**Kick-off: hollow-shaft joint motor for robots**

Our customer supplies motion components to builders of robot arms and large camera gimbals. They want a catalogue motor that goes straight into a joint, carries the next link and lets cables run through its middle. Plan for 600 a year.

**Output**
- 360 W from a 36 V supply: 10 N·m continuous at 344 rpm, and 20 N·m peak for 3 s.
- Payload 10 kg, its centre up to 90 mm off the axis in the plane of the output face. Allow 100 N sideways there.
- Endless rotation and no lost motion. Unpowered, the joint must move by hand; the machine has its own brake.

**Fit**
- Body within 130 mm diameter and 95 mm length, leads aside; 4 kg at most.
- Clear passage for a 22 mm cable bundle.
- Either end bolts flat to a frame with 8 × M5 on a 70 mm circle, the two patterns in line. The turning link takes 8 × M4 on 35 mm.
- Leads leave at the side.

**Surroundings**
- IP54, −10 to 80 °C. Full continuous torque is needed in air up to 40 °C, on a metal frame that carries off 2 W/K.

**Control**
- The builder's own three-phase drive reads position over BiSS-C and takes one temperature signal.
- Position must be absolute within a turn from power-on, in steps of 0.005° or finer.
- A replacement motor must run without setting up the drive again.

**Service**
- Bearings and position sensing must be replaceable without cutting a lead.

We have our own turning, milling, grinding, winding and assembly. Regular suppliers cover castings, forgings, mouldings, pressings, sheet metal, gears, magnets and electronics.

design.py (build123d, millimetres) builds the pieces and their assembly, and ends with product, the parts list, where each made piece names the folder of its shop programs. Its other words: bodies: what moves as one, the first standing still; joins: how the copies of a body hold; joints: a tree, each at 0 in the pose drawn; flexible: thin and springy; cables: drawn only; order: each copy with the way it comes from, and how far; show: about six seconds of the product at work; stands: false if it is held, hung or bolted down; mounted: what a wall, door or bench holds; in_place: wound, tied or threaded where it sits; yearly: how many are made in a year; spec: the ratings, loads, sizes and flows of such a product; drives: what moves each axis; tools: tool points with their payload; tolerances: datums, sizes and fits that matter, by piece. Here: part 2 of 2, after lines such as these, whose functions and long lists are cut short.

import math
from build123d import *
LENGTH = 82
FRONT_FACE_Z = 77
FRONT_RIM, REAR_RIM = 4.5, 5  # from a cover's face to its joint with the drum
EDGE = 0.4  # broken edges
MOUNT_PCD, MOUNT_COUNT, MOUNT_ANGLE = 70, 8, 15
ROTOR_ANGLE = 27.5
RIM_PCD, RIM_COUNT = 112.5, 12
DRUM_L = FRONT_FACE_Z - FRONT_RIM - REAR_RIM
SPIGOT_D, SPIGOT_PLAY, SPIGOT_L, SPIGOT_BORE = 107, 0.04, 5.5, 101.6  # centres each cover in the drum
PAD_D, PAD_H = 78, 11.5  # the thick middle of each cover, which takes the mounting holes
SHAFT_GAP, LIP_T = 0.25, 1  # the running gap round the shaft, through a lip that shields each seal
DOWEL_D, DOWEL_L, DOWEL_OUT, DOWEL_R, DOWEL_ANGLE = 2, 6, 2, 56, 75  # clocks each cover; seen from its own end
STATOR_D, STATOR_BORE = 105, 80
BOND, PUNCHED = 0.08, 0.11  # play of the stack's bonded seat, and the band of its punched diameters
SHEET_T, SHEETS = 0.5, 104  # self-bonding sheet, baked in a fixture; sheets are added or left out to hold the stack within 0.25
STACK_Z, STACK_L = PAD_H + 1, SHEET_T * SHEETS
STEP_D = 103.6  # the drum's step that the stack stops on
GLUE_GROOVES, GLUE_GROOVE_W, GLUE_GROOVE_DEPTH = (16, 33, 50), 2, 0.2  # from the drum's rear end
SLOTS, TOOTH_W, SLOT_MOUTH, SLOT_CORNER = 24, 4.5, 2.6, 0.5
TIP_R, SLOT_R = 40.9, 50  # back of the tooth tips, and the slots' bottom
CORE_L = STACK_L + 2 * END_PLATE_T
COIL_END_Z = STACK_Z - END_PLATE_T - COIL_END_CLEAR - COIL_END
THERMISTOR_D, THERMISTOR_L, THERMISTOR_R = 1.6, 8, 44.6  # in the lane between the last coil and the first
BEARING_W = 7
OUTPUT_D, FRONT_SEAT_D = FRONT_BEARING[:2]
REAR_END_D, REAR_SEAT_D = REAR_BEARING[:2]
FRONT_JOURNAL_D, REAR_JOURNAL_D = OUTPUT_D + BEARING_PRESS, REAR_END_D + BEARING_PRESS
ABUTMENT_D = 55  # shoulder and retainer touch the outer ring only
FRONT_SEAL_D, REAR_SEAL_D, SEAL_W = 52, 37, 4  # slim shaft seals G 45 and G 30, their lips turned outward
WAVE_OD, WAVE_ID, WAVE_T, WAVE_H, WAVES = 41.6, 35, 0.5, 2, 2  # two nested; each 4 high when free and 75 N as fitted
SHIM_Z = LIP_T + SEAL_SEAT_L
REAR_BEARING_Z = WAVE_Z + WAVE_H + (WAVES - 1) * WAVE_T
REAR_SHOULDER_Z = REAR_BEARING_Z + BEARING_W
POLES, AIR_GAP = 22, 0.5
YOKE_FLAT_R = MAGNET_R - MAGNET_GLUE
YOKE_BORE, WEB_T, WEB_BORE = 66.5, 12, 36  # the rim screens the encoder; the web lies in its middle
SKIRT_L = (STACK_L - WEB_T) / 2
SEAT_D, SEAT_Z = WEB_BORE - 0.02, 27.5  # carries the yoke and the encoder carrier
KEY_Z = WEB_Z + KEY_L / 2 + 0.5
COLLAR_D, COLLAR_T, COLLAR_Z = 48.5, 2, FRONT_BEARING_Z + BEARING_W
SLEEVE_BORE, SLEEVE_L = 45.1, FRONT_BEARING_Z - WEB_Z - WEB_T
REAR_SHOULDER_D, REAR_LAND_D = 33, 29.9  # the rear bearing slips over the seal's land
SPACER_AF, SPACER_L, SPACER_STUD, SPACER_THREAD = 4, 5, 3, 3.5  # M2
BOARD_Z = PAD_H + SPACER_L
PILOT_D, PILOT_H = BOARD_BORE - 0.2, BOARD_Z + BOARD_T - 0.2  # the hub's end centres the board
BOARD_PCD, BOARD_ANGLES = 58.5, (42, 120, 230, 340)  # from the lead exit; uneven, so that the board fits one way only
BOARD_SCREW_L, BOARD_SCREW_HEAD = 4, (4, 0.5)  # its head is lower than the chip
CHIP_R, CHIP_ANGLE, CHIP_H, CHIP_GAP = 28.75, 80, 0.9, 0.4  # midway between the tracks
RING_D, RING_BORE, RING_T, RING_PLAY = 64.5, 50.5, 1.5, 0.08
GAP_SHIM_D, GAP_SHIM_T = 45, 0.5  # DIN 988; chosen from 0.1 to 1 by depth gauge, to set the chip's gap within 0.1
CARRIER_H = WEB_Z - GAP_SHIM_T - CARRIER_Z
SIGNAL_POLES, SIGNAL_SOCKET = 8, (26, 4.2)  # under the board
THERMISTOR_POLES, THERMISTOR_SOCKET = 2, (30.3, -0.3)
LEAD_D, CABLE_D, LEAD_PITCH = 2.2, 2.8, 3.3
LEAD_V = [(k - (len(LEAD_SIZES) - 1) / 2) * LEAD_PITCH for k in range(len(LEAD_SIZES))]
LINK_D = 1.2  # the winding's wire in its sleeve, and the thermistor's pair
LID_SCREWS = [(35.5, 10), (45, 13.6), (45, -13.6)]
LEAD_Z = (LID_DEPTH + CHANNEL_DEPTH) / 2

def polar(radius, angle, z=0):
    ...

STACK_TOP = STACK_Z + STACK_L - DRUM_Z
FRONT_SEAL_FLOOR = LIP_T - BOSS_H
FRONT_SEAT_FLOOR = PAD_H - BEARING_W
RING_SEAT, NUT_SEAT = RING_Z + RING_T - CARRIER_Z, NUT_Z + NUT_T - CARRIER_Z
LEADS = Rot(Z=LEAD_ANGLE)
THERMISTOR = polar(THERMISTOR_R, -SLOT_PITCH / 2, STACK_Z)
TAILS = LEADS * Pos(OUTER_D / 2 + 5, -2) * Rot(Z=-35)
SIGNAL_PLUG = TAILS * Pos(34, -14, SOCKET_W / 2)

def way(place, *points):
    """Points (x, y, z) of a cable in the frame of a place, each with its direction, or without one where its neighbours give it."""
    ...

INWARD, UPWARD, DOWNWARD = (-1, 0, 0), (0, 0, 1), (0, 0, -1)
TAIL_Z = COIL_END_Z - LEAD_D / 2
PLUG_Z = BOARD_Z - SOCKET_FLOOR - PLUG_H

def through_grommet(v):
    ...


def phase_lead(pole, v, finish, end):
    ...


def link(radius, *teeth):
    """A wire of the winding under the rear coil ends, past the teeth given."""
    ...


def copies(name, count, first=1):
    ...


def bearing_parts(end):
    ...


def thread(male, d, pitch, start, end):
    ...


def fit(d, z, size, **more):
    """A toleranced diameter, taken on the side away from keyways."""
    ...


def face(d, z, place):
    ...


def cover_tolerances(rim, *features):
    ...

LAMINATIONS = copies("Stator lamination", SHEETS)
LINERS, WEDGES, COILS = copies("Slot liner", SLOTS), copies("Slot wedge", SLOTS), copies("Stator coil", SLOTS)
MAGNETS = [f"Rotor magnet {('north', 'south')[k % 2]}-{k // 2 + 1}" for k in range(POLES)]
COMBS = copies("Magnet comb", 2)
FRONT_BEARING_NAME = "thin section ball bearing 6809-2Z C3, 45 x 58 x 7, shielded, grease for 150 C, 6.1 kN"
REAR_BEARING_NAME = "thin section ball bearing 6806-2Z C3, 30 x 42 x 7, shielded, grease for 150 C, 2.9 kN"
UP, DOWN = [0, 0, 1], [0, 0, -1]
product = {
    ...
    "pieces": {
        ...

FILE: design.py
        "Rotor magnet south": {"bought": "neodymium motor magnet N45SH 52 x 9.8 x 3, south on the arch", "material": "neodymium", "finish": "nickel", "grams": 10.8},
        "Encoder ring": {"bought": "magnetic encoder nonius ring 64.5 x 50.5 x 1.5 for iC-MU150, 64 and 63 pole pairs, ferrite on steel",
                         "material": "ferrite", "finish": "#303030 plastic", "grams": 9.5},
        "Front bearing outer ring": {"bought": FRONT_BEARING_NAME, "material": "bearing steel", "finish": "ground steel", "grams": 18},
        "Front bearing balls": {"bought": FRONT_BEARING_NAME, "material": "bearing steel", "finish": "bright steel", "grams": 5},
        "Front bearing inner ring": {"bought": FRONT_BEARING_NAME, "material": "bearing steel", "finish": "ground steel", "grams": 15},
        "Rear bearing outer ring": {"bought": REAR_BEARING_NAME, "material": "bearing steel", "finish": "ground steel", "grams": 12},
        "Rear bearing balls": {"bought": REAR_BEARING_NAME, "material": "bearing steel", "finish": "bright steel", "grams": 2.8},
        "Rear bearing inner ring": {"bought": REAR_BEARING_NAME, "material": "bearing steel", "finish": "ground steel", "grams": 10.2},
        "Front shaft seal": {"bought": "rotary shaft seal 45 x 52 x 4, type G, one lip without spring, FKM", "material": "rubber FKM", "finish": "black rubber", "grams": 3.8},
        "Rear shaft seal": {"bought": "rotary shaft seal 30 x 37 x 4, type G, one lip without spring, FKM", "material": "rubber FKM", "finish": "black rubber", "grams": 2.4},
        "Wave spring": {"bought": "wave spring washer for bearing 6004, 41.6 x 35 x 0.5, 75 N", "material": "spring steel", "finish": "bright steel", "grams": 1.6, "flexible": True},
        "Spring shim": {"bought": "bearing shim ring 35 x 41.6 x 0.3, steel", "material": "spring steel", "finish": "bright steel", "grams": 0.9},
        "Gap shim": {"bought": "shim ring 36 x 45 x 0.5, steel, DIN 988", "material": "spring steel", "finish": "bright steel", "grams": 2.2},
        "Key": {"bought": "parallel key DIN6885 A 3 x 3 x 16, steel C45", "material": "steel C45", "finish": "bright steel", "grams": 1.1},
        "Cover O-ring": {"bought": "ORING 104x1.5", "material": "rubber FKM"},
        "Cover dowel": {"bought": "ISO2338 2x6"},
        "Carrier dowel": {"bought": "ISO2338 2x6"},
        "Cover screw, thread lock": {"bought": "ISO4762 M2.5x6", "finish": "#77797e steel"},
        "Lead cover screw, thread lock": {"bought": "ISO10642 M2x4", "material": "stainless steel 304", "finish": "stainless steel"},
        "Board screw, thread lock": {"bought": "ultra-low head socket screw M2 x 4, head 4 x 0.5", "material": "stainless steel 304", "finish": "stainless steel", "grams": 0.13,
                                     "threads": [thread(True, 2, 0.4, 0, -BOARD_SCREW_L)]},
        "Board spacer": {"bought": "male-female hexagon standoff M2 x 5 + 3, 4 across flats, brass", "material": "brass", "finish": "brass", "grams": 0.58,
                         "threads": [thread(True, 2, 0.4, 0, -SPACER_STUD), thread(False, 2, 0.4, SPACER_L, SPACER_L - SPACER_THREAD)]},
        "Board socket": {"bought": "Molex PicoBlade 53047-0810 socket, 8 pins, 1 A, 105 C", "material": "PA6", "finish": "#efe9d8 plastic", "grams": 0.25},
        "Board plug": {"bought": "Molex PicoBlade 51021-0800 cable plug, 8 contacts, 1 A, 105 C", "material": "PA6", "finish": "white plastic", "grams": 0.15},
        "Thermistor socket": {"bought": "Molex PicoBlade 53047-0210 socket, 2 pins, 1 A, 105 C", "material": "PA6", "finish": "#efe9d8 plastic", "grams": 0.1},
        "Thermistor plug": {"bought": "Molex PicoBlade 51021-0200 cable plug, 2 contacts, 1 A, 105 C", "material": "PA6", "finish": "white plastic", "grams": 0.05},
        "Phase plug": {"bought": "Amass MR60 cable plug, 3 poles, 500 V, 30 A, 60 A peak", "material": "PA6", "finish": "#e0b020 plastic", "grams": 6},
        "Signal plug": {"bought": "Molex PicoBlade 51047-0800 cable plug, 8 pins, 1 A", "material": "PA6", "finish": "white plastic", "grams": 0.3},
    },
    "bodies": {
        "housing": ["Drum-1"],
        "rotor": ["Hollow shaft-1", "Key-1", "Rotor yoke-1", "Rotor sleeve-1", "Rotor nut, thread lock-1", *COMBS, *MAGNETS, "Gap shim-1", "Encoder carrier-1",
                  "Carrier dowel-1", "Encoder ring-1", *bearing_parts("Front")[1:], *bearing_parts("Rear")[1:]],  # the cages turn at under half its speed
    },
    "joins": [
        *[[a, b, "glue"] for a, b in zip(LAMINATIONS, LAMINATIONS[1:])],
        # Cured at 100 C, so that the warm drum does not pull away. The whole stack is bonded; every twelfth sheet is listed
        *[[sheet, "Drum-1", "glue"] for sheet in LAMINATIONS[4::12]],
        ["Stator end plate-1", LAMINATIONS[0], "glue"], ["Stator end plate-2", LAMINATIONS[-1], "glue"],
        *[[a, b, "glue"] for a, b in (*zip(COILS, LINERS), *zip(COILS, WEDGES))],  # varnish, which also binds them to the iron
        ["Winding thermistor-1", COILS[0], "glue"],
        # m6 in H7 is a push fit; the mating piece shuts each in
        ["Cover dowel-1", "Drum-1", "press"], ["Cover dowel-2", "Drum-1", "press"], ["Carrier dowel-1", "Encoder carrier-1", "press"],
        ["Front shaft seal-1", "Front cover-1", "press"], ["Rear shaft seal-1", "Rear cover-1", "press"],
        ["Lead cover-1", "Rear cover-1", "glue"],  # a bead of silicone sealant on its ledge
        ["Board socket-1", "Encoder board-1", "solder"], ["Thermistor socket-1", "Encoder board-1", "solder"],
        ["Board plug-1", "Board socket-1", "press"], ["Thermistor plug-1", "Thermistor socket-1", "press"],  # they hold by their friction locks
        ["Front bearing inner ring-1", "Hollow shaft-1", "press"], ["Rear bearing inner ring-1", "Hollow shaft-1", "press"],
        *[[name, "Rotor yoke-1", "glue"] for name in COMBS + MAGNETS],
        ["Encoder ring-1", "Encoder carrier-1", "glue"],
    ],
    "joints": [{"name": "output", "type": "hinge", "on": "housing", "moves": "rotor", "at": [0, 0, LENGTH], "axis": UP}],
    # A phase has 0.2 ohm cold, and rated torque makes 120 W of heat. On a metal frame of 2 W/K in air of 40 C the covers reach 85 and 95 C and the
    #   winding 107 C, or 113 C in one phase at standstill. In free air 6 N m lasts.
    "drives": [{"joint": "output", "by": ["Stator coil-1", "Rotor yoke-1"], "rated": 10, "peak": 20, "speed": 344 * 6, "brake": False}],
    "tools": [{"on": "Hollow shaft-1", "at": [0, 0, LENGTH], "payload_kg": 10}],
    # Motor rail: 36 V from the outside three-phase drive, which holds the fuse and the stop circuit; 11.7 A rms rated and 24 A rms peak,
    #   so that one pin carries 17 A and 34 A at standstill.
    #   Phase plug, three FEP leads of 1.5 mm2: V (red) to coils 1-4 and 16-13, U (white) to 8-5 and 17-20, W (black) to 9-12 and 24-21;
    #   the six far ends meet in star. Each coil is wound against its neighbours.
    # Encoder rail: 5 V, 150 mA from the same drive. Signal plug, a screened cable of seven FEP cores (AWG 30, 0.55 over the insulation) to the
    #   board plug: screen, 5 V, ground, thermistor, and the data and clock pairs of BiSS-C. The board earths the screen to the housing.
    # The winding thermistor plugs into the board. The drive reads it against ground, cuts the current back from 110 C and stops at 120 C;
    #   it allows the peak for 3 s. There is no brake and no fan.
    # The lead cover clamps all four leads in the grommet. The phase leads are laced to the coil ends and set in their varnish;
    "cables": [
        phase_lead(0, LEAD_V[0], "black rubber", (42.6, -9, TAIL_Z, (-0.7, -1, 0.8))),
        phase_lead(1, LEAD_V[2], "#a3202a rubber", (43.6, 2.4, TAIL_Z, (-1, 0.2, 1))),
        phase_lead(2, LEAD_V[3], "#eadcdc rubber", (41.6, 7, TAIL_Z - LINK_D / 2, (-1, 0.5, 0.5))),
        {"d": CABLE_D, "finish": "#c9cbd0 rubber", "through": [
            *way(SIGNAL_PLUG, (0, 0, 0, INWARD)), *way(TAILS, (11, -2, LEAD_D + CABLE_D, (-1, 0.35, 0))), *through_grommet(LEAD_V[1]),
            *way(LEADS, (36, 2.4, LEAD_Z - 0.2, (-1, 0.2, 0.1)), (*SIGNAL_SOCKET, PLUG_Z, (-0.3, 0.1, 1)))]},
        {"d": LINK_D, "finish": "white rubber", "through": way(
            LEADS, (*THERMISTOR, DOWNWARD), (*THERMISTOR[:2], COIL_END_Z + 1, DOWNWARD), (40.5, -2, LEAD_Z, (-1, 0.6, -0.2)),
            (35.5, -1, LEAD_Z, INWARD), (*THERMISTOR_SOCKET, PLUG_Z, UPWARD))},
        *[link(THERMISTOR_R, tooth + 0.15, tooth + 0.85) for tooth in range(SLOTS) if tooth % 4 != 3],
        link(42.2, *range(-8, 8)),  # U
        link(46, *range(3, 21)),  # star
        link(47.4, *range(-1, 9)),  # W
        link(48.7, *range(-9, 1)),  # V
    ],
    # Both bearings are changed together: the rear one is pulled first, then the nut frees carrier, yoke and sleeve.
    # The closed motor is turned on a reference encoder; the chip's calibration and its zero against the poles are stored on the board.
    "order": [
        {"put": ["Drum-1"]},
        {"group": "stator", "steps": [
            {"put": ["Stator end plate-1"]},
            *[{"put": [sheet], "from": UP, "travel": 5} for sheet in LAMINATIONS],
            {"put": ["Stator end plate-2"], "from": UP, "travel": 5},
            {"put": LINERS, "from": UP, "travel": CORE_L + 2},
            *[{"put": [name], "in_place": "wound"} for name in COILS],
            {"put": WEDGES, "from": UP, "travel": CORE_L + 6},
            {"put": ["Winding thermistor-1"], "from": DOWN, "travel": 15}]},
        {"put": ["@stator"], "from": DOWN, "travel": 75},
        {"put": ["Phase plug-1"], "from": UP, "travel": 10},  # soldered to the stator's leads on the bench
        {"put": ["Cover dowel-1"], "from": DOWN, "travel": 8},
        {"put": ["Cover dowel-2"], "from": UP, "travel": 8},
        {"group": "rear end", "steps": [
            {"put": ["Rear cover-1"]},
            {"put": ["Cover O-ring-1"], "from": UP, "travel": 15},
            *[{"put": [name], "from": UP, "travel": 20} for name in ("Rear shaft seal-1", "Spring shim-1", *copies("Wave spring", WAVES))],
            {"put": copies("Board spacer", len(BOARD_ANGLES)), "from": UP, "travel": 10},
            {"group": "board", "steps": [
                {"put": ["Encoder board-1"]},
                {"put": ["Board socket-1", "Thermistor socket-1"], "from": DOWN, "travel": 8}]},
            {"put": ["@board"], "from": UP, "travel": 15},
            {"put": copies("Board screw, thread lock", len(BOARD_ANGLES)), "from": UP, "travel": 10}]},
        {"put": ["@rear end"], "from": DOWN, "travel": 25},  # its window passes over the phase plug and the thermistor's
        {"put": copies("Cover screw, thread lock", RIM_COUNT, RIM_COUNT + 1), "from": DOWN, "travel": 10},
        {"put": ["Thermistor plug-1", "Board plug-1"], "from": DOWN, "travel": 18},
        {"put": ["Signal plug-1"], "from": UP, "travel": 10},  # crimped to the encoder cable on the bench
        *[{"put": [name], "from": DOWN, "travel": 8} for name in (*copies("Lead grommet", 2), "Lead cover-1")],
        {"put": copies("Lead cover screw, thread lock", len(LID_SCREWS)), "from": DOWN, "travel": 8},
        {"group": "rotor", "steps": [
            {"put": ["Hollow shaft-1"]},
            {"put": bearing_parts("Front"), "from": DOWN, "travel": 75},
            {"group": "front end", "steps": [
                {"put": ["Front cover-1"]},
                {"put": ["Front shaft seal-1"], "from": DOWN, "travel": 22},
                {"put": ["Cover O-ring-2"], "from": DOWN, "travel": 15}]},
            {"put": ["@front end"], "from": UP, "travel": 25},
            {"put": ["Bearing retainer-1"], "from": DOWN, "travel": 68},
            {"put": ["Key-1"], "from": polar(1, ROTOR_ANGLE), "travel": 5},
            {"put": ["Rotor sleeve-1"], "from": DOWN, "travel": 68},
            {"group": "magnet ring", "steps": [  # the yoke stands on a brass plate, which is the magnets' end stop
                {"put": ["Rotor yoke-1"]},
                *[{"put": [name], "from": side, "travel": 3} for name, side in zip(COMBS, (DOWN, UP))],
                *[{"put": [name], "from": polar(1, ROTOR_ANGLE + k * 360 / POLES), "travel": 5} for k, name in enumerate(MAGNETS)]]},
            {"put": ["@magnet ring"], "from": DOWN, "travel": 70},
            {"put": ["Gap shim-1"], "from": DOWN, "travel": 35},
            {"group": "encoder ring", "steps": [
                {"put": ["Encoder carrier-1"]},
                {"put": ["Carrier dowel-1"], "from": UP, "travel": 8},
                {"put": ["Encoder ring-1"], "from": DOWN, "travel": 6}]},
            {"put": ["@encoder ring"], "from": DOWN, "travel": 36},
            {"put": ["Rotor nut, thread lock-1"], "from": DOWN, "travel": 28},
            {"put": bearing_parts("Rear"), "from": DOWN, "travel": 18}]},
        {"put": ["@rotor"], "from": UP, "travel": 80},  # on a guide mandrel through the bore, against the magnets' pull
        {"put": copies("Cover screw, thread lock", RIM_COUNT), "from": UP, "travel": 10},
    ],
    "show": [
        {"move": {"output": 110}, "seconds": 1.2},
        {"move": {"output": -70}, "seconds": 1.6},
        {"move": {"output": 360}, "seconds": 3.2, "steady": True},
    ],
    # All at their limits, these fits put the magnets 0.3 off centre in the air gap
    "tolerances": {
        "Drum": {"general": "ISO 2768-mK", "datums": [polar(DOWEL_R, DOWEL_ANGLE), [0, SPIGOT_D / 2, SPIGOT_L - 1]], "features": [
            fit(SPIGOT_D, SPIGOT_L - 1, "H7", ra=1.6), fit(SPIGOT_D, DRUM_L - SPIGOT_L + 1, "H7", position=0.03, ra=1.6),
            fit(STATOR_D, GLUE_GROOVES[0] + 2 * GLUE_GROOVE_W, "H7", position=0.03),
            face((STEP_D + STATOR_D) / 2, STACK_TOP, 0.05), {"at": polar(DOWEL_R, -DOWEL_ANGLE, DRUM_L), "place": 0.05}]},
        "Front cover": cover_tolerances(
            FRONT_RIM, fit(FRONT_SEAT_D, PAD_H - BEARING_W / 2, "H7", position=0.03, ra=0.8), fit(FRONT_SEAL_D, FRONT_SEAL_FLOOR + SEAL_W / 2, "H8"),
            face((ABUTMENT_D + FRONT_SEAT_D) / 2, FRONT_SEAT_FLOOR, 0.05), face(MOUNT_PCD, PAD_H, 0.05)),
        "Rear cover": cover_tolerances(
            REAR_RIM, fit(REAR_SEAT_D, REAR_BEARING_Z + BEARING_W / 2, "H7", position=0.03, ra=0.8), fit(REAR_SEAL_D, LIP_T + SEAL_W / 2, "H8"),
            fit(PILOT_D, BOARD_Z, "js9"), face(WAVE_OD - 1, SHIM_Z, 0.05), face(MOUNT_PCD, PAD_H, 0.05)),
        "Hollow shaft": {"general": "ISO 2768-mK", "datums": [[0, COLLAR_D / 2 - 1, COLLAR_Z], [0, FRONT_JOURNAL_D / 2, COLLAR_Z - BEARING_W / 2]], "features": [
            fit(FRONT_JOURNAL_D, COLLAR_Z - BEARING_W / 2, "js5", ra=0.4), fit(REAR_JOURNAL_D, REAR_SHOULDER_Z - BEARING_W / 2, "js5", position=0.02, ra=0.4),
            fit(SEAT_D, KEY_Z, "js6", position=0.02), fit(OUTPUT_D, FRONT_FACE_Z, "h8", ra=0.4), fit(REAR_LAND_D, SHIM_Z, "js8", ra=0.4),
            face(REAR_SHOULDER_D - 1.5, REAR_SHOULDER_Z, 0.05)]},
        "Rotor yoke": {"general": "ISO 2768-mK", "datums": [[0, GAP_SHIM_D / 2, SKIRT_L], [0, WEB_BORE / 2, STACK_L / 2]], "features": [
            fit(WEB_BORE, STACK_L / 2, "H7"), fit(YOKE_BORE, SKIRT_L / 2, "H10"), face(COLLAR_D, SKIRT_L + WEB_T, 0.03),
            *[{"at": polar(YOKE_FLAT_R, k * 360 / POLES, STACK_L / 4), "place": 0.04} for k in range(POLES)]]},
        "Rotor sleeve": {"general": "ISO 2768-mK", "datums": [[0, COLLAR_D / 2 - 0.5, 0], [0, SLEEVE_BORE / 2, SLEEVE_L / 2]], "features": [
            fit(SLEEVE_BORE, SLEEVE_L / 2, "H9"), face(COLLAR_D - 1, SLEEVE_L, 0.03)]},
        "Encoder carrier": {"general": "ISO 2768-mK", "datums": [[0, GAP_SHIM_D / 2, CARRIER_H], [0, WEB_BORE / 2, CARRIER_H - 2]], "features": [
            fit(WEB_BORE, CARRIER_H - 2, "H7"), fit(RING_BORE - RING_PLAY, RING_SEAT - EDGE, "js7", position=0.03), face(2 * CHIP_R, RING_SEAT, 0.03)]},
        "Stator lamination": {"general": "ISO 2768-mK", "datums": [[0, SLOT_R + 1, 0], [0, (STATOR_D - BOND) / 2, SHEET_T / 2]], "features": [
            fit(STATOR_D - BOND, SHEET_T / 2, [-PUNCHED / 2, PUNCHED / 2]), fit(STATOR_BORE, SHEET_T / 2, [0, PUNCHED], position=0.07)]},
    },
    "stands": False,
    "mounted": ["Rear cover-1"],  # by either cover's M5 holes
    "spec": {
        "size": [None, None, LENGTH],
        "grams": 3200,
        "volts": 36, "watts": 360, "ip": 54, "rpm": 344, "celsius": [-10, 80],
        "loads": [{"joint": "output", "newton_metres": 20}, {"on": "Hollow shaft-1", "newtons": 100, "way": [1, 0, 0], "at": [0, 0, LENGTH]}],
        "mates": [["Front cover-1", "PCD 70"], ["Rear cover-1", "PCD 70"], ["Hollow shaft-1", "PCD 35"]],
    },
}
